Machine builders buy this product from us and fit it into their own handling and spot-welding cells. They need a floor-standing six-axis heavy payload arm that lifts car-body parts and welding guns over a wide circle. It works three shifts a day in dust, welding spatter and splash water.

The builders' control cabinet supplies and controls it. The arm has to bring the tool's power and signals from the base to the forearm. It is delivered by fork truck and set on a prepared floor plate. With the power off, every axis must hold the full load.

Builders place their fences by the base turn. If that axis runs away at full speed with the payload, the arm itself must bring it to rest. Whatever wears or is spent in doing so must be replaceable with the arm standing. We expect to sell 500 a year.

| Need | Target or limit |
|---|---|
| Payload | 130 kg, centred up to 200 mm ahead of the tool face and 200 mm off its axis |
| Reach to the wrist centre | 2900 mm |
| Base turn | a full circle, with no dead sector |
| Elbow swing | at least 240° |
| Wrist bend | at least ±110° |
| Speed | three main axes at least 90°/s, wrist axes at least 150°/s |
| Repeatability | ±0.2 mm |
| Mass | at most 1500 kg |
| Plan of the base with its sockets | within 1400 × 1400 mm |
| Supply | 400 V, three-phase |
| Surroundings | 10 to 50 °C, IP65 |
| Tool interface | ISO 9409-1-160-11-M10 |
| Floor interface | eight M24 bolts on a 950 mm circle, in pairs 8° either side of the diagonals; 20 mm locating pins on the same circle, at the diagonals and at the front |

---

**What the load asks of the shoulder**

The payload weighs 130 × 9.81 = 1275 N. I split the reach as 350 mm from the base axis to the shoulder (A2), a 1250 mm link arm and a 1300 mm forearm. That gives 2900 mm to the wrist centre, and the tool face lies 230 mm further on. At full stretch the payload alone puts 1275 × (2.55 + 0.23 + 0.20) = 3.8 kNm on A2. With the arm's own weight I estimate 9.3 kNm.

The main motors give 22 Nm rated and 55 Nm peak. Through a cycloidal reducer of 235 at 88 % efficiency that is 22 × 235 × 0.88 = 4.55 kNm. A2 therefore needs either a motor of twice the size or help against gravity, and I choose help.

A coil spring is the simple way. To pull 26 to 41 kN over a 195 mm stroke it must deflect 41 / 0.077 = 533 mm and store 10.9 kJ. At 800 MPa that takes about 42 kg of wire. An oil cylinder with two nitrogen accumulators stores it in 9.2 kg of accumulators, beside a steel cylinder and its head. Its bore is 80 mm and its rod 45 mm, so the ring area is 3436 mm², and 75 to 120 bar give 26 to 41 kN. The rod pulls on an ear 167 mm from A2 and takes up to 6.6 kNm. I estimate that at most 4.3 kNm is left to the drive anywhere in the range.

A quick stroke heats the gas. I estimate 190 bar at 55 °C, so a bursting disc opens at 250 bar. At that pressure the 80/100 mm tube sees 25 × (50² + 40²) / (50² − 40²) = 114 MPa in S355. A quick stroke back cools the gas, to an estimated 51 bar at 10 °C, so a pressure switch in the cylinder's head opens only at 45 bar.

**Where the motors sit**

A parallelogram would let the elbow (A3) motor stand on the column. That takes 25 × 9.81 × 1.25 = 307 Nm off A2, but a parallelogram locks at its dead points, which leaves it less than 180°, and the brief wants 240°. So the motor and its reducer sit at the elbow, which swings 274°.

Three 14 kg motors at the wrist would put 42 × 9.81 × 1.3 = 536 Nm on A3. I stand them in a row behind the elbow, where they balance the forearm a little. The price is three long shafts. At 28 mm diameter and a 677 mm span, the outer two whirl at about 7400 rpm and run at about 3800. The middle shaft is coupled directly. The outer two are driven by toothed belts.

In the wrist, spur pairs bring the outer shafts' drive on to concentric shafts through the hollow A4 reducer. Bevel pairs and two belts lead on to A5 and A6. The hand swings in a fork whose throat is cut at 54° to the forearm's axis, so its buffers meet the throat at 180 − 54 = 126°.

With the hand bent, the payload's lever is √(430² + 200²) = 474 mm, or 605 Nm. A4 is rated 10 × 135 × 0.80 = 1080 Nm and A5 10 × 135 × 0.75 = 1010 Nm, which leaves 0.4 kNm for the hand itself. A6 needs 1275 × 0.2 = 255 Nm and has 10 × 101 × 0.75 = 760 Nm.

**A full circle, with cables through the middle**

A motor in line with the base axis (A1) would block the cables' way. It stands beside the axis instead and drives a hollow reducer of 51 through a 26/102 spur pair. Eight 11 mm cables round one data cable make a bundle of 46 mm, in a tube of 49 mm bore. A board on the column digitises the six resolvers and reads the counterbalance's pressure switch, so one data cable serves them all. Above the column, one conduit carries the harness inside the link arm, and a second outside it takes the tool's two cables.

The spur pair has 0.30 mm of backlash. At the wrist this becomes 0.30 / 127.5 / 51 × 2900 = 0.13 mm in all, because the reducer divides it.

A1's peak torque is 55 × 200 × 0.85 = 9.35 kNm. I estimate 5.4 kJ at 110°/s with the payload out, so full speed takes about 0.6 s.

A fixed stop 80 mm wide, met by a 50 mm pin at 300 mm radius, costs 2 × asin(65/300) = 25°, and the turn ends at 335°. I use a trailing stop instead: a loose ring with one arm, which the pin takes along until a buffer meets a steel tube on the base. A1 then has ±185°. The tube stands the drive's 26 kN. In a runaway it should fold at about 80 kN over 70 mm, which is 5.6 kJ. The skirt round it is in two halves that come off sideways, so tubes and buffers are changed with the arm standing.

**Castings that carry oil, motors and cables**

At 500 a year, sand casting suits the large hollow pieces. A welded column would need many plates for its ribbed motor recess, oil room and cheeks. Base, column and wrist body are ductile iron. Link arm, arm, extension, input housing and hand are aluminium A356-T6, because iron at the same walls weighs 2.6 times as much and all of these are swung. The wrist body is swung too, and its iron is weight that I accept.

Casting asks for 3 mm of stock on machined faces, cored bores, and flats and holes to hold the large pieces on the machine's table. Heavy places need risers or chills.

The link arm has 22 mm walls. Toward the elbow the section opens, so its flanks are 25 mm and the hollow's outer corners have 40 mm radii.

Each reducer's output centres on one pilot and is clocked by a diamond pin, so two round fits never fight. The skirt and the boxes are laser-cut steel sheet, which needs no forming tool. Shafts and gears are turned and hobbed, with hard tracks under the fast seals. Motors, reducers, bearings, belts, bevel gears, accumulators and connectors are bought.

**Putting it together and keeping it running**

The base is anchored first, with its tubes and trailing stop. Then come the column on the A1 reducer, the link arm, the counterbalance, the arm with its long shafts, and the extension. The wrist is built on a bench and plugs in through three splines before its motors are fitted, so the shafts can still turn into mesh. The A6 motor goes on last, because the rear belts are set through its hole. All gear rooms have oil plugs, and each axis has a capped gauge cartridge for zeroing.

**Check against the brief**

- Payload: A3's drive holds it, with up to 3.8 of 4.55 kNm. A2's needs up to 4.3 of 4.55 (both estimates). That margin is thin, and is to be checked again with the link arm's thicker walls, and with the motor's torque at 50 °C, as servomotors are usually rated at 40. The link arm's fatigue life is to be tested.
- Reach: met, 2900 mm.
- Base turn, elbow, wrist bend: met, 370°, 274° and ±125°.
- Speed: met without load, to be tested with it. A1 and A2 reach 110°/s, A3 100, A4 and A5 170, A6 238. The fastest motor turns 110 / 6 × 235 = 4310 rpm, of 4500. To lift the payload far out at 90°/s, A2 takes 4.3 × 1.57 / 0.88 = 7.7 kW from a motor rated 4.6 kW, so it can do that only briefly.
- Repeatability: to be tested.
- Power-off hold: met. A2's brake holds 48 × 235 = 11.3 kNm against 9.3 without the counterbalance, and A3's the same against 3.8. A4's and A5's hold 12 × 135 = 1.6 kNm against 0.6 and the hand, and A6's 12 × 101 = 1.2 kNm against 0.26. A1 lifts nothing.
- Runaway of the base turn: missed, and to be tested. The tube is enough only once the drive's power is cut, and even then the link arm may break. A drive that still pushed with 26 kN would add 26 × 0.07 = 1.8 kJ, more than the tube has left. The tube must be longer, to fold by at least 5.4 / (80 − 26) = 0.10 m. Where the lug behind it then goes has to be worked out, as it already stands 3 mm from the skirt. The trailing stop and the pin's seat in the column may yield a little, and are inspected afterwards. Neither can be changed with the arm standing, so both must be made strong enough not to yield at the first fold.
- Mass: met as drawn, at 1255 kg. The parts may add up to 100 kg more, which leaves 145 kg for the thicker link arm and the other changes, so the sum must be done again with them.
- Plan of the base: met, about 1120 × 940 mm with the sockets and the drain plug.
- Fork truck: two steel pockets are bolted to the column. Their strength is to be tested.
- Tool's power and signals: met up to 16 A a contact, two cables reach the forearm. Missed for a spot gun's welding current, which needs heavier cables. The tube through A1 is full, so I ask the buyers whether these may run outside it.
- Supply: met at 90°/s, where A2's motor needs about 370 × 90 / 110 = 303 V. At full speed I estimate 370 V, which leaves little for the drive's own loss, so that is to be tested with the cabinet.
- 10 to 50 °C and IP65: to be tested.
- Welding spatter: to be tested. The conduits and the counterbalance's cover are plastic, and need guards if it burns them.
- Three shifts a day: not shown. The rear belts' bearings last about 18,000 h at full speed, or 750 days without a pause. The life of reducers, belts and seals has to be worked out.
- Tool and floor interfaces: met, with M10 on 160 mm round a 100 mm pilot, and eight M24 holes and five 20 mm pin holes on 950 mm.

Three weak spots stay open. The stops of A2 and A3 take the drive's peak torque and an overrun at jogging speed, but not a full-speed crash. After one, buffers and fixings are renewed and the link arm is tested for cracks. I ask the buyers whether their cabinets can rule one out; if not, these stops need crush tubes too. A1's peak torque stresses the link arm to an estimated ±77 MPa, against about 80 for ten million cycles, so that needs a fatigue test. A break would drop the load. In a runaway, a tube with a groove 0.8 mm deep would start to fold only at about 120 kN, which stresses the link arm to 77 × 120 / 26 = 355 MPa, past its strength. So the groove is 1.5 mm deep. It leaves 214 mm² of the tube's wall instead of 319, and the first fold starts at about 120 × 214 / 319 = 80 kN; the drive's 26 kN makes 121 MPa there. But 80 kN still stresses the link arm to 77 × 80 / 26 = 237 MPa, past its yield, so its walls must be thicker. How thick has to be worked out, as A2 has only 0.25 kNm to spare; if they add more, the counterbalance must be charged higher. The third is a counterbalance that loses its pressure. Without any, A2's brake has only 11.3 − 9.3 = 2.0 kNm left to stop a falling arm, so the cabinet must halt the arm when the pressure switch opens. At full stretch the counterbalance then still takes 45 / 120 × 6.6 = 2.5 kNm, and the brake has 11.3 − 6.8 = 4.5 kNm left. That covers a leak. A sudden loss, as when the disc bursts, still leaves only the 2.0 kNm, and the arm may fall a long way behind the builders' fences. How far has to be worked out, and A2's motor needs a stronger brake. The gauge must be read at service all the same.

Not in the model below yet:

- Needed before release: longer tube, stronger trailing stop and pin's seat, thicker link arm, stronger A2 brake.
- Waiting for the buyers: the welding cables, and full-speed crashes of A2 and A3.

design.py (build123d, millimetres) builds the pieces and their assembly, and ends with product, the parts list, where each made piece names the folder of its shop programs. Its other words: bodies: what moves as one, the first standing still; joins: how the copies of a body hold; joints: a tree, each at 0 in the pose drawn; stops: copies that meet at the end of a range; loops: pins that close a linkage; couples: gears, screws, belts and cables; followers: pushed along until they touch; cables: drawn only; order: each copy with the way it comes from, and how far; show: about six seconds of the product at work; stands: false if it is held, hung or bolted down; mounted: what a wall, door or bench holds; pushed: stays until it is moved on; yearly: how many are made in a year; spec: the ratings, loads, sizes and flows of such a product; drives: what moves each axis; tools: tool points with their payload. Part 1 of 7:

FILE: design.py
"""Six-axis heavy payload arm: 130 kg at a reach of 2900 mm."""
import math
from collections import namedtuple
from functools import cache

from build123d import *


UP, DOWN, NEAR, FAR, FRONT, REAR = (0, 0, 1), (0, 0, -1), (0, -1, 0), (0, 1, 0), (1, 0, 0), (-1, 0, 0)
Ring = namedtuple("Ring", "count pcd size start", defaults=(0,))  # a bolt ring: screws, pitch circle, thread, first angle
PITCH = {3: 0.5, 4: 0.7, 5: 0.8, 6: 1, 8: 1.25, 10: 1.5, 12: 1.75, 16: 2, 20: 2.5}
CLEAR = {3: 3.4, 4: 4.5, 5: 5.5, 6: 6.6, 8: 9, 10: 11, 12: 13.5, 16: 17.5, 20: 22, 24: 26}
STOCK = 3  # machining stock on castings
LEAD_IN = 0.8  # chamfer at the mouth of a seat
TIGHT = 0.012  # m5: what a bearing's seat stands over its size; the seat of a hub that slides on lies as much under it
PRESS_FIT, RUBBER_FIT = 0.05, 0.3  # what the dog pin, a sleeve or a wrapped bush stands over its bore, and a rubber piece
SHRINK_FIT = 0.02  # the same for the A4 wheel's seat; the A5 wheel's is m5. Both wheels are keyed, and slide on at 130 C, which leaves their teeth hard
PLAY, FLANGE_PLAY = 0.01, 0.04  # a register lies so much over its size (H6), and a unit's spigot as much under it; the play of the forearm's spigots
SET_SCREW, RING_GROOVE = (5, 6), (0.78, 1.35)  # a hub's set screw; depth and width of an O-ring's groove, in cords
TABLE_HOLE, SMALL_TABLE_HOLE = 10.5, 6.6  # holes by which a casting is screwed to the machine's table

# Axes and pose
SHOULDER_X, SHOULDER_Z = 350, 750
LINK_LENGTH, FOREARM_DROP, FOREARM_LENGTH, HAND_LENGTH = 1250, 55, 1300, 230
LEAN, RISE, BEND = 33, 10, 4  # link arm back from upright, forearm above level, hand below the forearm's line

# Servomotors, z from the flange toward the shaft, with the stator's bore and the depths at which its winding begins and ends
Motor = namedtuple("Motor", "name kg square flange length notch spigot ring shaft shaft_length key bore winding")
MAIN_MOTOR = Motor("AC servomotor 400 V, 22 Nm at 16 A, 55 Nm at 40 A, 4.6 kW, up to 4500 rpm, with oil-tight flange and FKM shaft seal, 24 V holding brake of 48 Nm, resolver and thermal protector", 25, 190, 18, 190, 94, 180, Ring(4, 215, 12, 45), 32, 58, 10, 110, (26, 114))
WRIST_MOTOR = Motor("AC servomotor 400 V, 10 Nm at 7.5 A, 25 Nm at 19 A, 2.8 kW, up to 4500 rpm, with 24 V holding brake of 12 Nm, resolver and thermal protector", 14, 156, 14, 175, 72, 130, Ring(4, 165, 10, 45), 20, 50, 6, 70, (30, 102))
SPIGOT_LENGTH, SOCKET_SPACING, SOCKET_OUT, MAIN_SOCKETS = 4, 42, 20, 116
MOTOR_SEAL = (MAIN_MOTOR.shaft + 8, 52, 7)  # in the main motors' flange: A1's and A2's close an oil room
SMALL_PLUG, LARGE_PLUG = (23, 1, 48), (40, 1.5, 60)  # circular plugs: thread, pitch, length

# Cycloidal reducers, z from the output face, with the kg of case, output, input, one disc and one bearing
Reducer = namedtuple("Reducer", "ratio kg length core body flange flange_z case_z pilot shaft case_ring output_ring pin_circle")
A1_GEAR = Reducer(51, (28, 50, 6, 11, 3), 135, 380, 440, 510, (70, 105), 6, 160, 100, Ring(16, 476, 16, 11.25), Ring(16, 320, 16, 11.25), 290)
A2_GEAR = Reducer(235, (25, 43, 2.7, 9, 2.3), 130, 320, 370, 432, (82, 110), 6, 180, 60, Ring(20, 404, 12, 9), Ring(16, 284, 16, 11.25), 230)
A3_GEAR = Reducer(235, (9.6, 16, 3.6, 3.5, 0.9), 105, 220, 256, 310, (28, 50), 4, 120, 50, Ring(16, 284, 10, 11.25), Ring(16, 190, 12, 11.25), 160)
A4_GEAR = Reducer(81, (12.5, 5.2, 0.7, 0.95, 0.45), 93, 140, 176, 236, (1, 85), 1, 76, 44, Ring(20, 216, 10, 9), Ring(12, 104, 10, 15), 104)
A5_GEAR = Reducer(135, (3.6, 2.8, 0.5, 0.6, 0.3), 66, 120, 158, 190, (50, 66), 4, 60, 30, Ring(12, 174, 8, 15), Ring(12, 96, 8, 15), 96)
A6_GEAR = Reducer(101, (3.5, 4.8, 0.5, 1, 0.23), 74, 140, 164, 192, (12, 42), 8, 80, 36, Ring(20, 178, 6, 9), Ring(12, 120, 8, 15), 96)
# Of the A4 case's twenty screws, the eight above and below the fork hold the wrist on the forearm, and the others are the reducer's own, which shut it.
# Six more hold the input housing on it from behind, with their heads in the extension's ways for the driver
A4_MOUNTING, A4_REAR_SCREWS, A4_REAR_DEPTH = (3, 4, 5, 6, 13, 14, 15, 16), (19, 0, 1, 9, 10, 11), 20  # their numbers on the case's ring and on the extension's
PILOT_LENGTH, DOWEL_D, DOWEL_LENGTH, THROW, INPUT_COLLAR = 5, 8, 8, 1.5, 8

# End stops. The ranges are the controller's, and each buffer is met so many degrees beyond them
A1_RANGE, A2_RANGE, A3_RANGE, A5_RANGE, OVERRUN = 185, (-146, 0), (-119, 155), 125, 1
Stop = namedtuple("Stop", "radii arc thickness screw_r screws size dowels notch")  # a curved bar; its screws, dowels and zeroing notch are placed by their angles
A2_STOP = Stop((222, 262), (12, 92), 50, 239, (26, 44, 62, 80), 12, (35, 71), 18)
A3_STOP = Stop((160, 200), (117, 159), 45, 178, (125, 138, 151), 10, (131.5, 144.5), 131.5)
BUFFER, ARM_BUFFER, HAND_BUFFER = (40, 30, 8, 12), (50, 30, 10, 14), (40, 20, 8, 12)  # across, high, thread, stud
PIN, LONG_PIN, STOP_PIN = (8, 20), (6, 50), (16, 40)  # dowels
DIAMOND_PLAY, DIAMOND_LAND, DIAMOND_FLANK = 0.08, 1.5, 30  # beside a pilot or a round dowel stands a diamond pin, which only clocks: its head's play, the width of its lands, its flanks' angle
DIAMOND_FIT = 0.03  # what its shank stands over its hole, so that it can't turn
STOP_PIN_WALL, STOP_PIN_SLOT = 3, 2.5  # a stop's two dowels share its load, so they are slotted spring pins, which give to the holes' distance
TRAIL_R, TRAIL_Z, TRAIL_T, TRAIL_WIDTH = (200, 228), 219, 25, 80  # A1's trailing stop: a ring with one arm
TRAIL_SEAT, TRAIL_FLARE, TRAIL_HEAD = (364, 50), 22, 28  # the arm's end flares, so that its buffers point along their way: a buffer's seat, the degrees, and the metal beyond it
CRUSH_TUBE, CRUSH_CAP, CRUSH_WALL = (50, 3, 130), (10, 8), 56  # across, wall, long; a cap's flange and spigot; the thickness of the lug behind it
DOG_R, DOG_D, DOG_Z = 300, 50, (222, 404)  # the pin under the column that takes it along
DOG_SHANK, DOG_TAPER, DOG_BRIDGE = 63, (250, 270), 136  # its shank, the cone that leads to it, and the width of the bridge in which it sits
TRAIL_TURN = A1_RANGE + OVERRUN - 180 + math.degrees(math.asin((TRAIL_WIDTH + DOG_D) / 2 / DOG_R))

# Zeroing: a dial gauge takes the place of a cartridge's plug and presses its pin on the next link, and the axis is jogged until the pin lies deepest in the notch
GAUGE_THREAD, GAUGE_NOSE, GAUGE_TOP, GAUGE_TIP, GAUGE_REACH = (10, 1), 18, 24, 22, 25  # from the cartridge's seat to its two ends, to the pin's tip and to the face that it feels
GAUGE_ARM, GAUGE_ARM_SCREWS = (-84, 12, 20, 6), (-76, -60)  # a strip that holds the cartridges of A4 and A6: from, to, wide, thick
A2_ZERO, A3_ZERO, A4_GAUGE_ANGLE, A6_GAUGE_ANGLE = -90, 90, 36, 45  # the other axes are zeroed at 0
PLUG_THREAD, PLUG_FACE, PORT_R = (18, 1.5), 25, 58  # oil plugs and the spot face on which each seals, to DIN 3852; where the A5 cartridge and the A5 reducer's plugs lie from that axis

# Base frame and skirt
BASE_TOP, BASE_PLATE, FOOT_WIDTH, PAD_Z, LEDGE_Z, COLLAR_Z = 240, 32, 930, 35, 92, 120
SKIRT_R, SKIRT_TOP_R, SKIRT_TOP, SKIRT_T = 440, 395, 323, 2
SKIRT_SEAM, SKIRT_NOTCH = 0.05, (11, 3)  # its two halves come off sideways: the degrees that each leaves at a seam and for the gauge bracket
SKIRT_SLOPE = math.atan((SKIRT_R - SKIRT_TOP_R) / (SKIRT_TOP - LEDGE_Z))
SKIRT_SCREW_Z, SKIRT_SCREW_ANGLES = 106, (3, 70, 140, 220, 290, 357)
SKIRT_SPARE_Z, SKIRT_SPARE_ANGLES = (235, 255), (159, 201)  # screws beside the gauge bracket, for a guard over the cables
FOOT_R, FLOOR_PCD, FLOOR_BOLT, FLOOR_SPREAD, FLOOR_PIN = 510, 950, 24, 8, 20  # eight M24 floor bolts and locating pins
PAD_ANGLES, PAD_R, PAD_WIDTH, PIN_PAD_WIDTH = (45, 135, 225, 315), 448, 196, 76
BOX_X, BOX_TILT, BOX_PAD, BOX_INLET = -468, 12, 270, 50
BRACKET_T, BRACKET_BEND, BRACKET_TOP, BRACKET_BACK = 6, 8, 308, 8  # A1's gauge bracket stands over the connector box without touching it
BRACKET_PAD, BRACKET_FOOT, BRACKET_BOLT, BRACKET_PIN = (-383, 0, 188), (30, 150), 62, 38  # its foot is screwed and dowelled to a milled pad of the base frame
TUBE_D, TUBE_BORE, TUBE_SEAL, SEAL_SEAT = 55, 49, (55, 72, 8), 8.5  # cable tube through A1
DRAIN_R, DRAIN_Z, DRAIN_WALL, DRAIN_D = 48, 24, 52, 28  # a hose leads from under the A1 reducer to a sleeve in the foot, on whose turned ends it and the plug seal

# Rotating column
RIM_Z, RIM_T, RIM_R, RIM_CENTRE, DOME_Z = 328, 12, 425, (45, -25), 478
DISH = [(0, RIM_Z), (400, RIM_Z, 3), (400, RIM_Z + RIM_T + 1, 3), (382, RIM_Z + RIM_T + 1, 12), (354, 422, 16), (296, 434, 80), (205, DOME_Z, 30), (0, DOME_Z)]
DISH_HOLLOW = [(260, 320), (260, 390, 10), (230, 400, 10), (230, 440, 6), (294, 420, 40), (343, 410, 12), (374, 320)]
GEAR_ROOM = [(0, 320), (217, 320), (217, 362), (223, 366), (223, 385, 10), (206, 434, 20), (178, 462, 8), (0, 462)]
TOWER_R, TOWER_NEAR, TOWER_FAR, TOWER_WALL, TOWER_ROOM_R = 255, -55, 250, 20, 220
TOWER_DRUM = [(0, TOWER_NEAR - STOCK), (TOWER_R, TOWER_NEAR - STOCK), (TOWER_R - 2, 0, 300), (226, 170, 400), (208, TOWER_FAR, 8), (0, TOWER_FAR)]
TOWER_SLANT = [(170, TOWER_FAR + 1), (640, 118), (640, 300), (170, 300)]
A2_FACE, A2_MOTOR_FACE, TOWER_RIB, TOWER_RIBS = 10, 50, 14, 8
BACK_X, BACK_WALL, BAY_FLOOR = -402, 12, 385
TOWER_SIDES = [[(BACK_X, BAY_FLOOR, 10), (BACK_X, 715, 16), (-211, 715, 200), ridge, (SHOULDER_X, SHOULDER_Z), chin, (426, 430, 80), (426, 334), (-100, 334), (-220, BAY_FLOOR, 60)]
               for ridge, chin in (((206, 954), (554, 606)), ((240, 915), (510, 632)))]  # near and far
TOWER_WAIST = [(0, 320), (404, 320), (404, 420, 70), (700, 650), (700, 1100), (0, 1100)]
CHEEK_Y, CHEEK_T, CRADLE_Z = -440, 42, 418
CHEEK = [(-470, 394, 16), (-405, 725, 24), (-320, 725, 30), (-160, 480, 140), (40, 338), (40, 330), (-70, 330, 200), (-230, 394, 120)]
CRADLE = [(-468, 396), (-468, CRADLE_Z), (-90, CRADLE_Z, 120), (24, 338), (24, 332), (-70, 332, 200), (-230, 396, 120)]
A1_MOTOR_FACE, A1_MOTOR_ANGLE, A1_MODULE, A1_PINION_TEETH, A1_WHEEL_TEETH = 480, 148, 2.5, 26, 102
A1_GEAR_Z, A1_GEAR_WIDTH, A1_WHEEL_RING, A1_WHEEL_PILOT = 425, 30, Ring(6, 106, 8), 76
TRUNNION_X, TRUNNION_Z, BALANCER_Y, TRUNNION_SEAT = -355, 645, -228, 40
POCKET_BOLTS = ((-375, 520), (-225, 520))
POCKET_X, POCKET_Z, POCKET_SECTION, POCKET_WINDOW = (-425, 15), 476, (200, 120, 8, 18), (-180, 200, 90)  # folded up, the robot stands on the front lip of each, with 7.2 kN at most
CONDUIT_HOLE, BACK_HOLE = (335, 464, 60), (95, 450, 70)
A2_SPARE_HOLES, LIFTING_BOSS = (-4, -16), (190, 236)
RESOLVER_BOX_Y, RESOLVER_BOX_Z, RESOLVER_STAY, RESOLVER_BOX_T = (-35, 222), (402, 524, 680), 120, 1.5
BOARD_SIZE, BOARD_T, BOARD_AT, BOARD_HOLES, BOARD_STANDOFF = (160, 100), 1.6, (95, 585), (74, 88), 15
HOLDER_AT, HOLDER_Z = (396, -135), 378
REST_LUG_X, REST_LUG_Y, REST_LUG_Z = (0, 100), (362, RIM_CENTRE[1] + RIM_R + 1), (RIM_Z + 2, RIM_Z + 78)
TROUGH = [(BALANCER_Y - 100, 492), (BALANCER_Y, 448, 80), (BALANCER_Y + 100, 492)]  # where the counterbalance dips into the dome

# Link arm: x from A2 to A3, z toward its back. Rows: x, outer face, inner face, front, back, slant of the front
LINK_ROWS = [(-100, -344, -128, -186, 190, 30), (20, -350, -128, -210, 212, 38), (140, -384, -129, -203, 154, 50), (260, -409, -135, -190, 114, 56),
             (380, -423, -145, -179, 107, 56), (500, -430, -157, -169, 106, 54), (620, -432, -170, -160, 106, 50), (740, -429, -180, -151, 106, 46),
             (860, -420, -188, -143, 107, 42), (980, -402, -192, -138, 112, 38), (1100, -370, -193, -137, 125, 30), (1220, -322, -193, -143, 143, 16)]
LINK_WALL, LINK_CORNER = 22, 30
SCOOP_FROM, SCOOP_WALL, SCOOP_CORNER = 980, 25, 40  # toward the scoop, which opens the section, the flanks are thicker and the hollow's corners rounder
ROD_SLOT_X, ROD_SLOT_Z, ROD_SLOT_R = (-90, 135), (100, 260), 24  # the counterbalance's rod swings in a slot with a round end
FOOT_DRUM_R, FOOT_DRUM_Y, EAR_AT, EAR_R, EAR_Y, ROD_GAP = 218, -190, (-15, 166), 49, -348, 52
EAR_CHEEK = [(-42, 125), (42, 66, 30), (80, 66), (80, 166), (-15, 166)]
MOUTH = [(-220, -160), (-16, -160), (40, -90, 150), (40, 112, 60), (-15, 124), (-15, 230), (-220, 230)]
MOUTH_RAMP = [(-8, -420), (-16, -320, 120), (-60, -232, 120), (-104, FOOT_DRUM_Y + 4), (-220, FOOT_DRUM_Y + 4), (-220, -420)]
CUP_R, CUP_Y, CUP_FLOOR, CUP_WALL, A3_FACE = 150, -296, -215, 18, -190
SCOOP = [(1030, -460), (1066, -350, 80), (1140, CUP_Y + 1, 80), (1420, CUP_Y + 1), (1420, -460)]
LINK_BOSSES, LINK_BOSS_Y = ((490, 55), (490, -85), (640, 55), (640, -85)), -440
LINK_CLAMPS, LINK_CLAMP_Y = ((165, -40), (1035, 0)), -409  # where the conduit lies, and the face of its pads
A2_LUG_R, A2_LUG_ARC, A2_LUG_Y = (222, 256), 32, (-66, -106, -134, -178)  # the lugs that meet the stops: radii, and the heights of the top, the shoulder and the two ends of the wedge under it
A3_LUG_R, A3_LUG_SPREAD, A3_LUG_Y, LUG_FILLET = (158, 202), 18, (-146, -192, -222, -290), 6
A3_STRIKER, SCREW_RING, LINK_PAD = (255, -155), (166, 214, 6), (40, 76, 14)  # a clamp's pad: along the link, across it, and its middle from the screw

# Arm: x along the forearm, from under A3. Rows: x, half width, bottom, top, corner radius
ARM_ROWS = [(-188, 90, -255, 255, 24), (-95, 90, -238, 248, 28), (0, 90, -214, 228, 36), (90, 94, -190, 202, 52), (180, 105, -166, 170, 76),
            (270, 114, -146, 140, 99), (365, 117, -131, 123, 111), (460, 117, -122, 118, 114), (555, 117, -117, 117, 114)]
ARM_WALL, ARM_REAR, ARM_FRONT, FOREARM_R, ARM_BORE = 15, -185, 570, 118, 184
ARM_SCOOP = [(-200, 92), (230, 92, 300), (470, 124), (470, 160), (-200, 160)]
ELBOW_R, ELBOW_Y, ELBOW_WEB, A3_MOTOR_FACE, ELBOW_SEAL = 155, -140, (-80, -67), 98, (50, 72, 8)
A3_OIL_Y, A3_OIL_SLOT, STOP_PAD = -108, (16, 138), (196, 30)  # cast slots lead the oil past the reducer's case
TAB_X, TAB_Y, TAB_Z = (208, 300), -188, (88, 112)
ARM_CLAMP, TAB_CLAMP_X = (320, -40, 142), 222
PLATE_T, PLATE_SCREWS, PLATE_PINS, MOTOR_PITCH = 20, ((76, 82), (40, 240)), ((78, 162), (-78, -162)), 162
GUARD_D, GUARD_X, GUARD_BEND, GUARD_FLAT, GUARD_SCREWS = 12, (-20, 136), 30, 50, (-8, 16)  # a bent rod that keeps things off the wrist motors' plugs
SHAFT_OFFSET, BRIDGE_X, FRONT_BRIDGE_X = 48, (-146, -121), (532, 556)  # wrist drive
EXTENSION_LENGTH, EXTENSION_RING, EXTENSION_BORE, EXTENSION_FLANGE, EXTENSION_GROOVE = 200, Ring(20, 208, 8), 170, 14, 20
INPUT_X, INPUT_LENGTH, INPUT_NOSE, INPUT_WEB, INPUT_ROOM, INPUT_PIN = ARM_FRONT + EXTENSION_LENGTH, 58, -95, -20, 152, (96, 14)
PIN_ANGLE = 180 / EXTENSION_RING.count  # the forearm's dowels lie between two screws
Spur = namedtuple("Spur", "pinion wheel x")
SPUR_MODULE, SPUR_WIDTH, A4_SPUR, A5_SPUR = 2, 22, Spur(18, 30, 782), Spur(24, 24, 752)
SHAFT_D, SHAFT_END, JOURNAL, COUPLING_X, COUPLING_LENGTH, COUPLING_WALL = 28, 15, 20, 607, 56, 6  # the long shafts whirl at 7400 rpm, and run at 4000
SPLINE_MODULE, SPLINE_TEETH, SPLINE_D, SPLINE_BORE, SPLINE_PLAY, SPLINE_RELIEF = 0.7, 19, 14.6, 12, 0.04, (11.4, 12)  # the relief lets the hob run out
SMALL_BEARING, BEARING_SHOULDER, BEARING_WAY, CLIP_GROOVE = (15, 42, 13), 22, 35, (44.5, 1.85)  # 6302, the shoulders for its two rings, and the groove to DIN 472
SHAFT_BEARING, SHAFT_SHOULDER = (20, 42, 12), 25  # 6004 and its shoulder
REAR_BEARING, REAR_GROOVE = (20, 52, 15), (55, 2.15)  # 6304 and its groove to DIN 472: under a rear belt's 1050 N it lasts 18,000 h at full speed
TAPER_BEARING, TAPER_CUP, TAPER_ANGLE = (20, 42, 15), 12, 14  # 32004 X, two back to back in each cartridge: under a wrist belt the outer has 1700 N, and lasts 29,000 h at full speed
SHIM = 1  # each mitre gear is set to its mounting distance, and each pair of taper bearings to its play, by shims of this nominal thickness, chosen in steps of 0.05
INPUT_SEAL, CARTRIDGE_SEAL, A5_SEAL, HUB_SEAL = (15, 42, 7), (20, 42, 7), (30, 47, 7), (60, 85, 8)
KEY, SMALL_KEY = (6, 25, 3.5), (5, 20, 3)  # DIN 6885 A: wide, long, and the seat's depth. The small one only lies in hubs that are pressed or shrunk on

# Drawn cup needle bearing HK1512
NEEDLE_BEARING_BORE = 15  # shaft diameter, inside the needles
NEEDLE_BEARING_OD = 21  # outside diameter, once pressed in
NEEDLE_BEARING_L = 12  # width
NEEDLE_BEARING_NEEDLE = 2  # needle diameter
NEEDLE_BEARING_N = 20  # needles
NEEDLE_BEARING_WALL = 1.0  # cup wall

# Toothed belts AT5 with steel cords, each between two like pulleys and over an eccentric roller. All carry the motor's own torque:
# at the peak of 25 Nm they pull 980 N in the arm and 870 N in the wrist, where teeth and cords bear 1600. They are set to 500 N a span.
Belt = namedtuple("Belt", "length teeth span roller at turn")  # roller: across, negative on the belt's back; at: from the first pulley; turn: of that pulley
BELT_PITCH, BELT_WIDTH, PULLEY_WIDTH, BELT_BACK, BELT_LAND, BELT_TOOTH = 5, 25, 30, 0.9, 0.6, [(1.25, 1.2), (1.8, 0)]  # half a tooth: along the belt, below the land
ROLLER_WIDTH, ROLLER_FOOT, ROLLER_THROW, ROLLER_GRIP, BEVEL_TURN = 27, 2.5, 5, 22, 45
REAR_BELT = Belt(500, 32, math.hypot(MOTOR_PITCH, SHAFT_OFFSET), -60, 95, 0)
A5_BELT, A6_BELT = Belt(630, 36, 223, 28, 53, BEVEL_TURN), Belt(600, 36, 208, 28, 121, BEVEL_TURN)

# Wrist body: x from the face of the A4 flange
A4_FACE = INPUT_X + INPUT_LENGTH + A4_GEAR.flange_z[1]
A4_FLANGE_D, A4_FLANGE_T, WRIST_PILOT, WRIST_RING, WRIST_SEAL = 196, 51, 130, Ring(16, 176, 8, 11.25), (134, 2.5)
WRIST_X = A4_FACE + A4_FLANGE_T
A5_X = FOREARM_LENGTH - WRIST_X
WRIST_FLANGE, NECK_R, WRIST_SIDE, FORK_GAP, A5_FACE, RING_Y = 12, 94, 128, 98, 48, 66
CHEEK_REAR, CHEEK_R, NEAR_EYE_R, FAR_EYE_R, THROAT_ANGLE, THROAT_OFFSET = 126, 80, 86, 114, 54, 100
A5_BEVEL_X, A6_BEVEL_X, BELT_Y = A5_X - A5_BELT.span, A5_X - A6_BELT.span, 144
BEVEL_MODULE, BEVEL_TEETH, BEVEL_BACK, BEVEL_FACE, BEVEL_SCREW, BEVEL_GRIP = 2.5, 20, 46, 10, 39, 0.03  # their bores lie so much under size
SLEEVE_D, SLEEVE_Z, SLEEVE_FLANGE, SLEEVE_RING, SLEEVE_BEARINGS = 60, (52, 111, 119, 126), 90, Ring(4, 75, 5), (50, 100)
SLEEVE_SEAT = SLEEVE_Z[1] - SHIM
COVER_HEIGHT, COVER_ROUND, COVER_RIM, COVER_ROOF, COVER_GRIP, COVER_BOSS = 40, 30, 18, 7, 12, (A5_X - PORT_R, 44)
HUB_R, HUB_Y, HAND_R, FLANGE_D, FLANGE_T = 80, -93, 96, 200, 28
TOOL_RING, TOOL_PILOT, TOOL_PIN = Ring(12, 160, 10), 100, 10  # ISO 9409-1-160-11-M10

# Counterbalance: x from the trunnions toward the rod eye
YOKE, CYLINDER, HEAD_X, HEAD = (60, 316, 120), (80, 100), 355, (45, 140, 250)
ROD_D, ROD_THREAD, ROD_LENGTH, EYE_R, EYE_NECK, EYE_T, PISTON_LENGTH = 45, 27, 334, 50, 100, 45, 40
EYE_BEARING = (40, 68, 38)  # SL04 5008-PP, C = 79 kN: under 36 kN it lasts 39,000 h at a mean 30 deg/s of A2
TIE_AT, TIE_LENGTH, ACCUMULATOR_Z, ACCUMULATOR, GAUGE_Z, PIVOT_BUSH = (52, 42), 420, 97, (92, 290), 62, (40, 44, 40)  # the trunnions swing 26 deg only, at 20 MPa at most
HOOD_X, HOOD_HALF, HOOD_RIDGE, HOOD_ROOF, HOOD_BAND, HOOD_T, HOOD_SEAM = (-182, 490), 158, 162, 24, (30, 38, 4), 4, 1
HOOD_PORT = 30  # the gauge is read and the cylinder filled through the cover
HOOD_DOME, HOOD_SPARE_R = (120, 11), 108  # radius and rise of the cover's rear, and where its four screws stand

# Connector box: x across, y up its back, z out from the base
BOX, BOX_T, BOX_BOTTOM, PANEL, BOX_GASKET = (490, 170, 120), 3, 18, (330, 174), (3, 2)  # the gasket as cut and as squeezed
POWER_D, SIGNAL_D, BUNDLE_R = 11, 7, 17.5  # eight cables lie round the data cable in A1
CLINCH = {4: (5.4, 7.9, 2), 5: (6.4, 8.7, 2), 6: (8.7, 11, 4)}  # self-clinching nuts: hole, across, high
THICK_CONDUIT, THIN_CONDUIT, CLAMP_WALL, CLAMP_WIDTH, CLAMP_ARM, CLAMP_FOOT = 70, 52, 11, 36, 64, 12


# ---------------------------------------------------------------- Sketches and features
def polar(r, angle, centre=(0, 0)):
    return centre[0] + r * math.cos(math.radians(angle)), centre[1] + r * math.sin(math.radians(angle))


def facing(at, way):
    """The plane through a point whose normal is way."""
    way = Vector(way).normalized()
    across = Vector(0, 1, 0) if abs(way.X) > 0.7 else Vector(1, 0, 0)
    return Plane(origin=at, x_dir=across - way * across.dot(way), z_dir=way)


def around(at, way, ring):
    """The places of a bolt ring about a point."""
    return [facing(at, way).from_local_coords(polar(ring.pcd / 2, ring.start + 360 * k / ring.count)) for k in range(ring.count)]


def outline(points, plane=Plane.XY):
    """A closed outline through corners (u, v), or (u, v, radius) where they are rounded."""
    with BuildSketch(plane) as sketch:
        with BuildLine():
            ends = []
            for before, corner, after in zip([points[-1], *points], points, [*points[1:], points[0]]):
                at = Vector(corner[:2])
                back, on = ((Vector(p[:2]) - at).normalized() for p in (before, after))
                if len(corner) > 2 and corner[2]:
                    half = math.radians(back.get_angle(on) / 2)
                    ends.append((at + back * corner[2] / math.tan(half), at + on * corner[2] / math.tan(half)))
                    ThreePointArc(ends[-1][0], at + (back + on).normalized() * corner[2] * (1 / math.sin(half) - 1), ends[-1][1])
                else:
                    ends.append((at, at))
            for (_, start), (end, _) in zip(ends, [*ends[1:], ends[0]]):
                if (end - start).length > 1e-6:
                    Line(start, end)
        make_face()
    return sketch.sketch


def prism(shape, axis, start, end, edge=0, mode=Mode.ADD):
    """An outline or sketch, drawn as seen along an axis and extruded along it, with its two rims rounded by edge."""
    plane = {"x": Plane.YZ.offset(start), "y": Plane.XZ.offset(-start), "z": Plane.XY.offset(start)}[axis]
    along = {"x": Axis.X, "y": Axis.Y, "z": Axis.Z}[axis]
    with BuildPart(mode=Mode.PRIVATE) as solid:
        extrude(outline(shape, plane) if isinstance(shape, list) else plane * shape, amount=end - start, dir=along.direction)
        if edge:
            rims = solid.edges().group_by(along)
            fillet(rims[0] + rims[-1], edge)
    add(solid.part, mode=mode)


def pillar(at, way, d, length, mode=Mode.ADD):
    """A cylinder that stands on a point, or one on each of a list of points."""
    with Locations(*[facing(point, way) for point in (at if isinstance(at, list) else [at])]):
        Cylinder(d / 2, length, align=(Align.CENTER, Align.CENTER, Align.MIN), mode=mode)


def revolved(section, at, way):
    """A section of (radius, height) corners revolved about way, on a point or on each of a list of points."""
    with BuildPart(mode=Mode.PRIVATE) as solid:
        revolve(outline(section, Plane.XZ), Axis.Z)
    return [facing(point, way) * solid.part.solid() for point in (at if isinstance(at, list) else [at])]


def turned(section, at=(0, 0, 0), way=UP, mode=Mode.ADD):
    add(revolved(section, at, way), mode=mode)


def boss(at, way, d, length, edge=3):
    """A cast boss with a rounded top."""
    turned([(0, 0), (d / 2, 0), (d / 2, length, edge), (0, length)], at, way)


def rectangle(u0, v0, u1, v1, r=0):
    return [(u0, v0, r), (u1, v0, r), (u1, v1, r), (u0, v1, r)]


def sector(radii, arc, centre=(0, 0)):
    """A piece of a ring between two angles."""
    with BuildSketch() as sketch:
        with BuildLine():
            inner, outer = (CenterArc(centre, r, arc[0], arc[1] - arc[0]) for r in radii)
            Line(inner @ 0, outer @ 0)
            Line(inner @ 1, outer @ 1)
        make_face()
    return sketch.sketch


# What is machined on a piece is listed side by side: (the way to the tool, [cuts]). Seats and flats are placed by their floor, holes by their mouth.
Seat = namedtuple("Seat", "name at d rise fit island", defaults=(False, 0))  # round; a fit has a lead-in at its top
Flat = namedtuple("Flat", "name at size rise turn", defaults=(0,))  # oblong, with the cutter's corners
Holes = namedtuple("Holes", "name at d depth kind pitch", defaults=("drill", 0))  # kind: drill, flat, bore, ream, tap or sink
Undercut = namedtuple("Undercut", "name at d width")  # a circlip's groove
FLAT_CORNER, MILL_POINT, JIG_POINT = 10.5, 140, 118  # the corners that a cutter leaves; the points of the drills


def tapped(name, at, size, depth, pitch=0):
    return Holes(name, at, size, depth, "tap", pitch or PITCH[size])


def core_hole(cut):
    """Diameter and depth that are drilled for a hole."""
    if cut.kind == "tap":
        return round((cut.d - cut.pitch) * 10 + 0.01) / 10, cut.depth + 2 * cut.pitch
    return (cut.d - 0.3, cut.depth + 1) if cut.kind == "ream" else (cut.d, cut.depth)


def point_length(d, angle):
    return d / 2 / math.tan(math.radians(angle / 2))


def cut_section(cut, point):
    """The (radius, height) corners of a round cut."""
    r = cut.d / 2
    if isinstance(cut, Seat):
        mouth = [(r, cut.rise - LEAD_IN), (r + LEAD_IN, cut.rise)] if cut.fit else [(r, cut.rise)]
        return [(cut.island / 2, 0), (r, 0), *mouth, (cut.island / 2, cut.rise)]
    if isinstance(cut, Undercut):
        return rectangle(0, 0, r, cut.width)
    if cut.kind in ("flat", "bore"):
        return rectangle(0, -cut.depth, r, 0)
    if cut.kind == "sink":
        return [(0, 0), (r, 0), (0, -r)]
    d, depth = core_hole(cut)
    full = depth if cut.kind == "ream" and point == JIG_POINT else cut.depth
    return list(dict.fromkeys([(0, 0), (r, 0), (r, -full), (d / 2, -full), (d / 2, -depth), (0, -depth - point_length(d, point))]))


def machine(sides, point=MILL_POINT):
    """Cuts a list of flats, seats and holes out of the part in hand."""
    tools = []
    for way, cuts in sides:
        for cut in cuts:
            if isinstance(cut, Flat):
                floor = outline(rectangle(-cut.size[0] / 2, -cut.size[1] / 2, cut.size[0] / 2, cut.size[1] / 2, FLAT_CORNER), facing(cut.at, way))
                tools.append(Solid.extrude(floor.face().rotate(Axis(cut.at, way), cut.turn), Vector(way) * cut.rise))
            else:
                tools += revolved(cut_section(cut, point), cut.at, way)
    if tools:
        add(tools, mode=Mode.SUBTRACT)


def drill(sides):
    """Cuts a list of holes that are drilled in a jig."""
    machine(sides, JIG_POINT)


def ring_groove(bore, cord, z, way):
    """The groove for an O-ring in a face at height z, sunk upward (1) or downward (-1)."""
    middle, half = (bore + cord) / 2, RING_GROOVE[1] * cord / 2
    turned(rectangle(middle - half, z, middle + half, z + way * RING_GROOVE[0] * cord), mode=Mode.SUBTRACT)


def diamond_flanks(d, start, end, x=0):
    """Makes a diamond of the pin for a hole of d: it bears on two lands, and gives way along x."""
    slope = math.tan(math.radians(DIAMOND_FLANK))
    tip = math.sqrt((d - DIAMOND_PLAY) ** 2 - DIAMOND_LAND**2) / 2 + DIAMOND_LAND / 2 / slope
    for side in (-1, 1):
        prism([(x + side * u, v) for u, v in ((0, tip), (tip * slope, 0), (0, -tip), (d, -tip), (d, tip))], "z", start, end, mode=Mode.SUBTRACT)


def dowel_of(gear, face):
    """Where the diamond pin in a reducer's output face lies, in the frame face."""
    return [(face * Pos(gear.output_ring.pcd / 2, 0, 0)).position]


def ring_of(ring, face, z=0):
    """The places of a bolt ring at height z in the frame face."""
    return [(face * Pos(*polar(ring.pcd / 2, ring.start + 360 * k / ring.count), z)).position for k in range(ring.count)]


def some(places, numbers):
    return [places[k] for k in numbers]


def frame(at, way):
    return facing(at, way).location


# A turned piece: its outside and inside as (diameter, z) corners with z rising, its outer grooves as (diameter, z, width), the chamfer on its edges, and its inner grooves.
Round = namedtuple("Round", "outside inside grooves chamfer recesses", defaults=((), (), 0.5, ()))


def steps(start, *lengths):
    """Corners of a stepped outline from z = start, through (diameter, z at which it ends)."""
    begins = [start, *(z for _, z in lengths)]
    return [corner for (d, end), begin in zip(lengths, begins) for corner in ((d, begin), (d, end))]


def round_section(piece):
    """The (radius, z) corners of a turned piece, anticlockwise, with its outer square corners chamfered."""
    low, high = piece.outside[0][1], piece.outside[-1][1]
    inside = list(piece.inside) or [(0, low), (0, high)]
    if inside[0][1] > low:
        inside = [(0, low), (0, inside[0][1]), *inside]
    if inside[-1][1] < high:
        inside = [*inside, (0, inside[-1][1]), (0, high)]
    corners, section = [Vector(d / 2, z) for d, z in [*piece.outside, *inside[::-1]]], []
    for before, at, after in zip([corners[-1], *corners], corners, [*corners[1:], corners[0]]):
        back, on = before - at, after - at
        if at.X > 0 and on.cross(back).Z > 0 and back.get_angle(on) < 100 and min(back.length, on.length) > 1.5 * piece.chamfer:
            section += [at + back.normalized() * piece.chamfer, at + on.normalized() * piece.chamfer]
        else:
            section.append(at)
    return [(p.X, p.Y) for p in section]


def lathe(piece):
    """Revolves a turned piece about z and sinks its grooves."""
    turned(round_section(piece))
    for d, z, width in piece.grooves:
        turned(rectangle(d / 2, z, max(piece.outside)[0], z + width), mode=Mode.SUBTRACT)
    for d, z, width in piece.recesses:
        turned(rectangle(0, z, d / 2, z + width), mode=Mode.SUBTRACT)


def key_shape(d, z, width, length, low, high, mode):
    """A round-ended key, or its seat, on the +x side of a shaft: from low to high above the shaft's face."""
    with BuildSketch(Plane.YZ.offset(d / 2 + low), mode=Mode.PRIVATE) as slot:
        with Locations((0, z)):
            SlotOverall(length, width, rotation=90)
    extrude(slot.sketch, amount=high - low, dir=FRONT, mode=mode)


def key_seats(seats):
    for d, z, (width, length, depth) in seats:
        key_shape(d, z, width, length, -depth, 1, Mode.SUBTRACT)


def fitted_key(d, z, width=KEY[0], length=KEY[1]):
    """The key that a bought shaft comes with."""
    key_shape(d, z, width, length, -2, hub_depth(width) - 0.3, Mode.ADD)


def hub_depth(width):
    return {5: 2.3, 6: 2.8, 10: 3.3}[width]  # DIN 6885


def keyway(d, start, end, width=KEY[0]):
    prism(rectangle(0, -width / 2, d / 2 + hub_depth(width), width / 2), "z", start, end, mode=Mode.SUBTRACT)


def notch(at):
    """The cone that a gauge cartridge's pin drops into."""
    return [Holes("zeroing notch", [at], 2, 2.5), Holes("zeroing notch", [at], 5, 0, "sink")]


def gauge_seat(at, depth):
    return tapped("gauge cartridge", [at], GAUGE_THREAD[0], depth, GAUGE_THREAD[1])


def oil_ports(at, depth):
    return tapped("oil plug", at, PLUG_THREAD[0], depth, PLUG_THREAD[1])


def faced_port(at, way, depth):
    """A side on which an oil plug's face and its thread are cut in one clamping."""
    rise = 2 * STOCK
    return way, [Holes("spot face", [Vector(at) + Vector(way) * rise], PLUG_FACE, rise, "flat"), oil_ports([at], depth)]


def pin_holes(at, pin, depth=0):
    """Reamed holes for half a dowel, or for so much of it."""
    return Holes("dowel", at, pin[0], depth or pin[1] / 2 + 1, "ream")


BACKLASH = 0.15


def tooth_flank(module, teeth, points=5, backlash=BACKLASH):
    """Radius and half angle along an involute flank of 20 degrees, from root to tip."""
    pitch = module * teeth / 2
    base, root, tip = pitch * math.cos(math.radians(20)), pitch - 1.25 * module, pitch + module
    involute = lambda r: math.sqrt(max((r / base) ** 2 - 1, 0)) - math.acos(min(base / r, 1))
    start = max(base, root)
    radii = [root] * (root < base) + [start + (tip - start) * k / (points - 1) for k in range(points)]
    return [(r, math.degrees((math.pi * module / 2 - backlash) / (2 * pitch) + involute(pitch) - involute(r))) for r in radii]


def cut_teeth(module, teeth, start, end, backlash=BACKLASH):
    """Cuts the involute teeth of a spur gear into its blank, with a tooth on +x."""
    flank, step = tooth_flank(module, teeth, backlash=backlash), 360 / teeth
    (root, foot), (tip, land) = flank[0], flank[-1]
    flank = [(r, a) for r, a in flank if r > root or flank[1][1] < foot]
    with BuildLine(mode=Mode.PRIVATE) as tooth:
        for side in (-1, 1):
            Spline([polar(r, side * a) for r, a in flank])
            Polyline(polar(tip, side * land), polar(tip + 1, 0))
            if flank[0][0] > root:
                Line(polar(root, side * foot), polar(flank[0][0], side * foot))
        CenterArc((0, 0), root, foot, step - 2 * foot)
    rim = Wire([edge.rotate(Axis.Z, step * k) for k in range(teeth) for edge in tooth.edges()])
    extrude(Pos(0, 0, start) * Face(Wire.make_circle(tip + 2), [rim]), amount=end - start, dir=UP, mode=Mode.SUBTRACT)


def folded(section, thickness, radius):
    """The outline of a bent strip whose outer face runs through section, with the metal on its left."""
    corners, outer, inner = [Vector(p) for p in section], [], []
    normals = [Vector(-(b - a).Y, (b - a).X).normalized() for a, b in zip(corners, corners[1:])]
    for at, one, two in zip(corners, [normals[0], *normals], [*normals, normals[-1]]):
        turn = one.cross(two).Z
        radii = (0, 0) if abs(turn) < 1e-6 else (radius + thickness, radius) if turn > 0 else (radius, radius + thickness)
        within = at + (one + two) * (thickness / (1 + one.dot(two)))
        outer.append((at.X, at.Y, radii[0]))
        inner.append((within.X, within.Y, radii[1]))
    return outer + inner[::-1]


def pulley_radius(belt):
    return belt.teeth * BELT_PITCH / (2 * math.pi)


def belt_laps(wheels):
    """A belt's way anticlockwise round wheels (x, y, radius): for each, the heading on which it arrives, its arc on the wheel and the straight that follows."""
    legs = []
    for (x0, y0, r0), (x1, y1, r1) in zip(wheels, [*wheels[1:], wheels[0]]):
        apart = math.hypot(x1 - x0, y1 - y0)
        legs.append((math.atan2(y1 - y0, x1 - x0) - math.asin((r1 - r0) / apart), math.sqrt(apart**2 - (r1 - r0) ** 2)))
    return [(before, (after - before) % math.copysign(2 * math.pi, r) * r, straight) for (_, _, r), (before, _), (after, straight) in zip(wheels, [legs[-1], *legs], legs)]


@cache
def belt_wheels(belt):
    """First pulley, roller and second pulley at the pitch line, with the roller pushed in until the belt is taut."""
    r, low, high = pulley_radius(belt), 0, 30
    roller = belt.roller / 2 + (BELT_LAND + BELT_TOOTH[0][1] if belt.roller > 0 else -BELT_BACK)
    while high - low > 1e-6:
        push = (low + high) / 2
        wheels = [(0, 0, r), (belt.at, roller - r - math.copysign(push, roller), roller), (belt.span, 0, r)]
        low, high = (push, high) if sum(arc + straight for _, arc, straight in belt_laps(wheels)) < belt.length else (low, push)
    return wheels


def roller_screw(belt):
    """Where a roller's screw stands. The eccentric is at half throw, and can take up or give 2 mm of belt."""
    return belt.at + ROLLER_THROW, belt_wheels(belt)[1][1]


def driven_turn(belt):
    """How far the second pulley is turned, so that its grooves take the belt's teeth."""
    first, roller, second = belt_laps(belt_wheels(belt))
    return (belt.turn + math.degrees(second[0] - first[0] - sum(first[1:] + roller[1:]) / pulley_radius(belt))) % (360 / belt.teeth)


# ---------------------------------------------------------------- Base
A1_AT = frame((0, 0, BASE_TOP), UP)
BOX_WAY = (-math.cos(math.radians(BOX_TILT)), 0, math.sin(math.radians(BOX_TILT)))
BOX_FACE = Plane(origin=(BOX_X, 0, 0), x_dir=NEAR, z_dir=BOX_WAY).location
BOX_SCREWS = [(x, y) for x in (-110, 110) for y in (48, 76)]
BOX_INLET_Y, EARTH_SCREW = 56, (-62, 56)
TRAIL_BUFFERS = [((TRAIL_SEAT[0], side * TRAIL_SEAT[1], TRAIL_T / 2), (*polar(1, side * (90 + TRAIL_FLARE)), 0)) for side in (1, -1)]
# Each crush tube has z = 0 where a buffer meets it, and its lug lies between these two
CRUSH_AT = [Pos(0, 0, TRAIL_Z) * Rot(0, 0, 180 + side * TRAIL_TURN) * frame(*seat) * Pos(0, 0, ARM_BUFFER[1]) for side, seat in zip((1, -1), TRAIL_BUFFERS)]
CRUSH_LUG = (CRUSH_TUBE[2] + 2 * CRUSH_CAP[0], CRUSH_TUBE[2] + 2 * CRUSH_CAP[0] + CRUSH_WALL)


def skirt_radius(z, inside=0):
    return SKIRT_R - (z - LEDGE_Z) * math.tan(SKIRT_SLOPE) - inside / math.cos(SKIRT_SLOPE)


def skirt_screws(inside=0, heights=(SKIRT_SCREW_Z,), angles=SKIRT_SCREW_ANGLES):
    """Place and outward way of each skirt screw."""
    return [((*polar(skirt_radius(z) - inside * math.cos(SKIRT_SLOPE), a), z - inside * math.sin(SKIRT_SLOPE)), (*polar(math.cos(SKIRT_SLOPE), a), math.sin(SKIRT_SLOPE)))
            for a in angles for z in heights]


DRAIN_PORT, DRAIN_PLUG = (0, DRAIN_R, BASE_TOP - BASE_PLATE), (0, FOOT_WIDTH / 2 + 1, DRAIN_Z)
BRACKET_SCREWS, BRACKET_PINS = ([Vector(BRACKET_PAD) + (0, side * y, 0) for side in (-1, 1)] for y in (BRACKET_BOLT, BRACKET_PIN))
BASE_PADS = [*[(a, PAD_WIDTH) for a in PAD_ANGLES], (0, PIN_PAD_WIDTH)]
BASE_TABLE = [(UP, [Holes("table screw holes", around((0, 0, 185), UP, Ring(8, 600, 0, 22.5)), TABLE_HOLE, 56)])]
BASE_SIDES = [
    (DOWN, [Seat("foot", (0, 0, 0), 2 * FOOT_R + 10, STOCK + 1),
            Seat("screw face", (0, 0, BASE_TOP - BASE_PLATE), A1_GEAR.output_ring.pcd + 34, STOCK + 1)]),
    (UP, [Seat("reducer face", (0, 0, BASE_TOP), 430, STOCK + 1),
          Seat("reducer pilot", (0, 0, BASE_TOP - 6), A1_GEAR.pilot + PLAY, 6, True),
          Seat("seal seat", (0, 0, BASE_TOP - 6 - SEAL_SEAT), TUBE_SEAL[1], SEAL_SEAT, True),
          Seat("ledge for the trailing stop", (0, 0, TRAIL_Z), 2 * TRAIL_R[1] + 20, BASE_TOP - TRAIL_Z, False, 2 * TRAIL_R[0]),
          Flat("pad for the gauge bracket", BRACKET_PAD, (BRACKET_FOOT[0] + 24, BRACKET_FOOT[1] + 24), STOCK + 1),
          *[Flat("bolt pad", (*polar(PAD_R + 45, a), PAD_Z), (90, width), STOCK + 1, a) for a, width in BASE_PADS]])]
BASE_JIG = [(UP, [Holes("reducer screws", ring_of(A1_GEAR.output_ring, A1_AT), CLEAR[16], BASE_PLATE + 1),
                  Holes("dowel", dowel_of(A1_GEAR, A1_AT), DOWEL_D, DOWEL_LENGTH + 2, "ream"),
                  Holes("floor bolts", [(*polar(FLOOR_PCD / 2, a + side * FLOOR_SPREAD), PAD_Z) for a in PAD_ANGLES for side in (-1, 1)], CLEAR[FLOOR_BOLT], PAD_Z + 1),
                  Holes("locating pins", [(*polar(FLOOR_PCD / 2, a), PAD_Z) for a, _ in BASE_PADS], FLOOR_PIN, PAD_Z + 1, "ream"),
                  tapped("gauge bracket", BRACKET_SCREWS, 8, 18), pin_holes(BRACKET_PINS, PIN, PIN[1] - BRACKET_T + 1)]),
            *[(at.z_axis.direction, [Holes("crush tube screw", [(at * Pos(0, 0, CRUSH_LUG[1])).position], CLEAR[10], CRUSH_LUG[1] - CRUSH_LUG[0] + 1)]) for at in CRUSH_AT],
            (BOX_WAY, [tapped("connector box screws", [(BOX_FACE * Pos(*at)).position for at in BOX_SCREWS], 8, 16), tapped("earth screw", [(BOX_FACE * Pos(*EARTH_SCREW)).position], 6, 15)]),
            (DOWN, [oil_ports([DRAIN_PORT], 13), Holes("oil way", [DRAIN_PORT], 8, BASE_PLATE)]), (FAR, [Holes("drain sleeve", [DRAIN_PLUG], DRAIN_D, DRAIN_WALL + 3, "ream")]),
            *[(way, [tapped("skirt screw", [at], 6, 13)]) for at, way in skirt_screws(SKIRT_T)]]

def base_casting():
    collar = [(skirt_radius(z, SKIRT_T + 0.1), z) for z in (COLLAR_Z, LEDGE_Z)]
    under = BASE_TOP - BASE_PLATE - STOCK
    with BuildPart() as base:
        turned([(30, BASE_TOP + STOCK), (TRAIL_R[0] + STOCK, BASE_TOP + STOCK, 3), (TRAIL_R[0] + STOCK, TRAIL_Z + STOCK), (TRAIL_R[1] + 2, TRAIL_Z + STOCK, 3), (240, 203.5, 6),
                (402, COLLAR_Z, 12), (*collar[0], 3), collar[1], (447, LEDGE_Z, 4), (464, 52, 16), (FOOT_R, 32, 8), (FOOT_R, -STOCK), (428, -STOCK), (412, 92, 20), (190, under, 20), (30, under)])
        prism(rectangle(-FOOT_R - 10, -FOOT_WIDTH / 2, FOOT_R + 10, FOOT_WIDTH / 2), "z", -10, BASE_TOP + 10, mode=Mode.INTERSECT)
        prism(rectangle(BOX_X - 10, -BOX_PAD / 2, -415, BOX_PAD / 2, 10), "z", 2, LEDGE_Z - 3)
        pillar((0, DRAIN_PLUG[1] - DRAIN_WALL + 1, DRAIN_Z), FAR, DRAIN_D + 14, 20)
        (face, back), top, clear = CRUSH_LUG, BASE_TOP + STOCK, TRAIL_Z + TRAIL_T / 2 - CRUSH_TUBE[0] / 2 - 3
        with BuildPart():  # the lugs behind the crush tubes, buttressed both ways; they end within the cone's wall
            for at, side in zip(CRUSH_AT, (1, -1)):
                along = at.z_axis.direction
                outward = along.cross(Vector(UP)) * side
                plane = Plane(origin=Vector(at.position.X, at.position.Y) + outward * 22, x_dir=along, z_dir=along.cross(Vector(UP)))
                lug = [(face - 170, COLLAR_Z - 10), (face, clear - 8, 14), (face, top), (back, top, 3), (back, clear, 60), (back + 50, COLLAR_Z - 10)]
                extrude(outline(lug, plane), amount=CRUSH_WALL + 4, dir=-outward)
            turned([(0, LEDGE_Z), (430, LEDGE_Z), (200, under), (0, under)], mode=Mode.SUBTRACT)
        x, (length, width) = BRACKET_PAD[0], BRACKET_FOOT
        prism(rectangle(x - length / 2, -width / 2, x + length / 2, width / 2, 8), "z", COLLAR_Z, BRACKET_PAD[2] + STOCK)
        with Locations(BOX_FACE):  # the flat for the connector box, and the cables' way in
            Box(600, 600, 100, align=(Align.CENTER, Align.CENTER, Align.MIN), mode=Mode.SUBTRACT)
            with Locations((0, BOX_INLET_Y, 0)):
                Cylinder(BOX_INLET / 2, 140, mode=Mode.SUBTRACT)
        for a, width in BASE_PADS:
            pocket = outline(rectangle(PAD_R - 2, -2 - width / 2, PAD_R + 90, width / 2 + 2, 12), Plane.XY.offset(PAD_Z + STOCK))
            extrude(pocket.rotate(Axis.Z, a), amount=60, dir=UP, mode=Mode.SUBTRACT)
    return base.part


def make_base_frame():
    with BuildPart() as base:
        add(base_casting())
        machine(BASE_SIDES)
        drill(BASE_TABLE + BASE_JIG)
    return base.part


DRAIN_SLEEVE = Round(steps(-DRAIN_WALL, (DRAIN_D + PRESS_FIT, 0)), steps(-DRAIN_WALL, (PLUG_THREAD[0], 0)))


def make_drain_sleeve():
    with BuildPart() as sleeve:
        lathe(DRAIN_SLEEVE)
    return sleeve.part


SKIRT_SPARES = skirt_screws(0, SKIRT_SPARE_Z, SKIRT_SPARE_ANGLES)
SKIRT_EDGES = (LEDGE_Z + SKIRT_T * math.sin(SKIRT_SLOPE), SKIRT_TOP)
NOTCH_EDGES = (BRACKET_PAD[2] - SKIRT_NOTCH[1], BRACKET_PAD[2] + BRACKET_T + SKIRT_NOTCH[1])


def skirt_jig(side):
    return [(way, [Holes("screw hole", [Vector(at) + Vector(way)], CLEAR[6], SKIRT_T + 2)]) for at, way in skirt_screws() + SKIRT_SPARES if at[1] * side > 0]


def skirt_band(heights, start, end, mode=Mode.ADD):
    """The skirt's cone between two heights of its outer face, and two angles."""
    outer = [(skirt_radius(z), z) for z in heights]
    inner = [(r - SKIRT_T * math.cos(SKIRT_SLOPE), z - SKIRT_T * math.sin(SKIRT_SLOPE)) for r, z in outer]
    revolve(outline(outer + inner[::-1], Plane.XZ).rotate(Axis.Z, min(start, end)), Axis.Z, abs(end - start), mode=mode)


def skirt_half(side):
    """The near half (-1) or the far one (1)."""
    with BuildPart() as skirt:
        skirt_band(SKIRT_EDGES, side * SKIRT_SEAM, side * (180 - SKIRT_SEAM))
        skirt_band(NOTCH_EDGES, side * (180 - SKIRT_NOTCH[0]), side * 180, Mode.SUBTRACT)
        drill(skirt_jig(side))
    return skirt.part


def make_skirt():
    return skirt_half(-1)


def make_far_skirt():
    return skirt_half(1)


# ---------------------------------------------------------------- Rotating column
def shoulder(r, angle, y):
    x, z = polar(r, angle, (SHOULDER_X, SHOULDER_Z))
    return x, y, z


A1_MOTOR_XY = polar(A1_MODULE * (A1_PINION_TEETH + A1_WHEEL_TEETH) / 2, A1_MOTOR_ANGLE)
A1_MOTOR_AT = frame((*A1_MOTOR_XY, A1_MOTOR_FACE), DOWN)
A2_AT = frame(shoulder(0, 0, A2_FACE), NEAR)
A2_MOTOR_AT = frame(shoulder(0, 0, A2_MOTOR_FACE), NEAR)
A1_RING_Z = BASE_TOP + A1_GEAR.flange_z[1]
POCKET_Y = (CHEEK_Y, TOWER_FAR)
TRUNNION_Y = (CHEEK_Y + 5, 2 * BALANCER_Y - CHEEK_Y - 5)  # under the two pins' heads
TRUNNION_BOSS_Y, TRUNNION_GROOVE = TRUNNION_Y[1] - 1, 16
RESOLVER_BOX_SCREWS = [(BACK_X, y, z) for y in (RESOLVER_BOX_Y[0] + 20, RESOLVER_BOX_Y[1] - 20) for z in (RESOLVER_BOX_Z[0] + 28, RESOLVER_BOX_Z[1] - 20)]
BOARD_SCREWS = [(BACK_X, BOARD_AT[0] + u * BOARD_HOLES[0], BOARD_AT[1] + v * BOARD_HOLES[1] / 2) for u in (-1, 0, 1) for v in (-1, 1)]
A1_PLUG = (20, 130, A1_MOTOR_FACE)
A1_GAUGE = (70, BRACKET_TOP - BRACKET_T, 32)  # on the gauge bracket, from where it feels a lug on the rim
A1_NOTCH = Axis((BOX_FACE * Pos(A1_GAUGE)).position, BOX_FACE.y_axis.direction).intersect(Plane.XY.offset(RIM_Z))
COLUMN_TABLE = [(UP, [Holes("table screw holes", [(x, y, 440) for x, y in ((-320, 0), (-310, 110), (-260, 200), (-200, -250), (-60, -310), (-270, -170))], TABLE_HOLE, 60)]),
                 (FAR, [Holes("table screw holes", [shoulder(186, 45 * k, A2_MOTOR_FACE + STOCK) for k in range(8)], TABLE_HOLE, 48)])]
COLUMN_SIDES = [
    (DOWN, [Seat("reducer face", (0, 0, A1_RING_Z), A1_GEAR.flange + 18, 10), Seat("reducer register", (0, 0, A1_RING_Z + 22), A1_GEAR.body + PLAY, 22, True),
            Seat("cable tube seat", (0, 0, DOME_Z + 1), TUBE_D, DOME_Z + 1 - GEAR_ROOM[-1][1], True), Seat("dog pin seat", (DOG_R, 0, DOG_Z[1]), DOG_SHANK, DOG_Z[1] - RIM_Z, True)]),
    (UP, [Flat("A1 motor face", (*A1_MOTOR_XY, A1_MOTOR_FACE), (202, 202), STOCK + 1), Seat("A1 motor spigot", (*A1_MOTOR_XY, A1_MOTOR_FACE - 6), MAIN_MOTOR.spigot + PLAY, 6, True),
          Seat("oil plug face", A1_PLUG, 44, STOCK + 1)]),
    (NEAR, [Seat("stop face", shoulder(0, 0, TOWER_NEAR), 2 * TOWER_R + 2, STOCK + 1),
            Seat("A2 reducer face", shoulder(0, 0, A2_FACE), A2_GEAR.core + 10, STOCK + 1),
            Seat("A2 pilot bore", shoulder(0, 0, A2_MOTOR_FACE + STOCK + 1), A2_GEAR.pilot + PLAY, A2_MOTOR_FACE + STOCK + 1 - A2_FACE, True)]),
    (NEAR, [Seat("trunnion face", (TRUNNION_X, TRUNNION_Y[0], TRUNNION_Z), 68, 6)]),
    (FAR, [Seat("A2 motor face", shoulder(0, 0, A2_MOTOR_FACE), A2_GEAR.output_ring.pcd + 34, STOCK + 1)])]
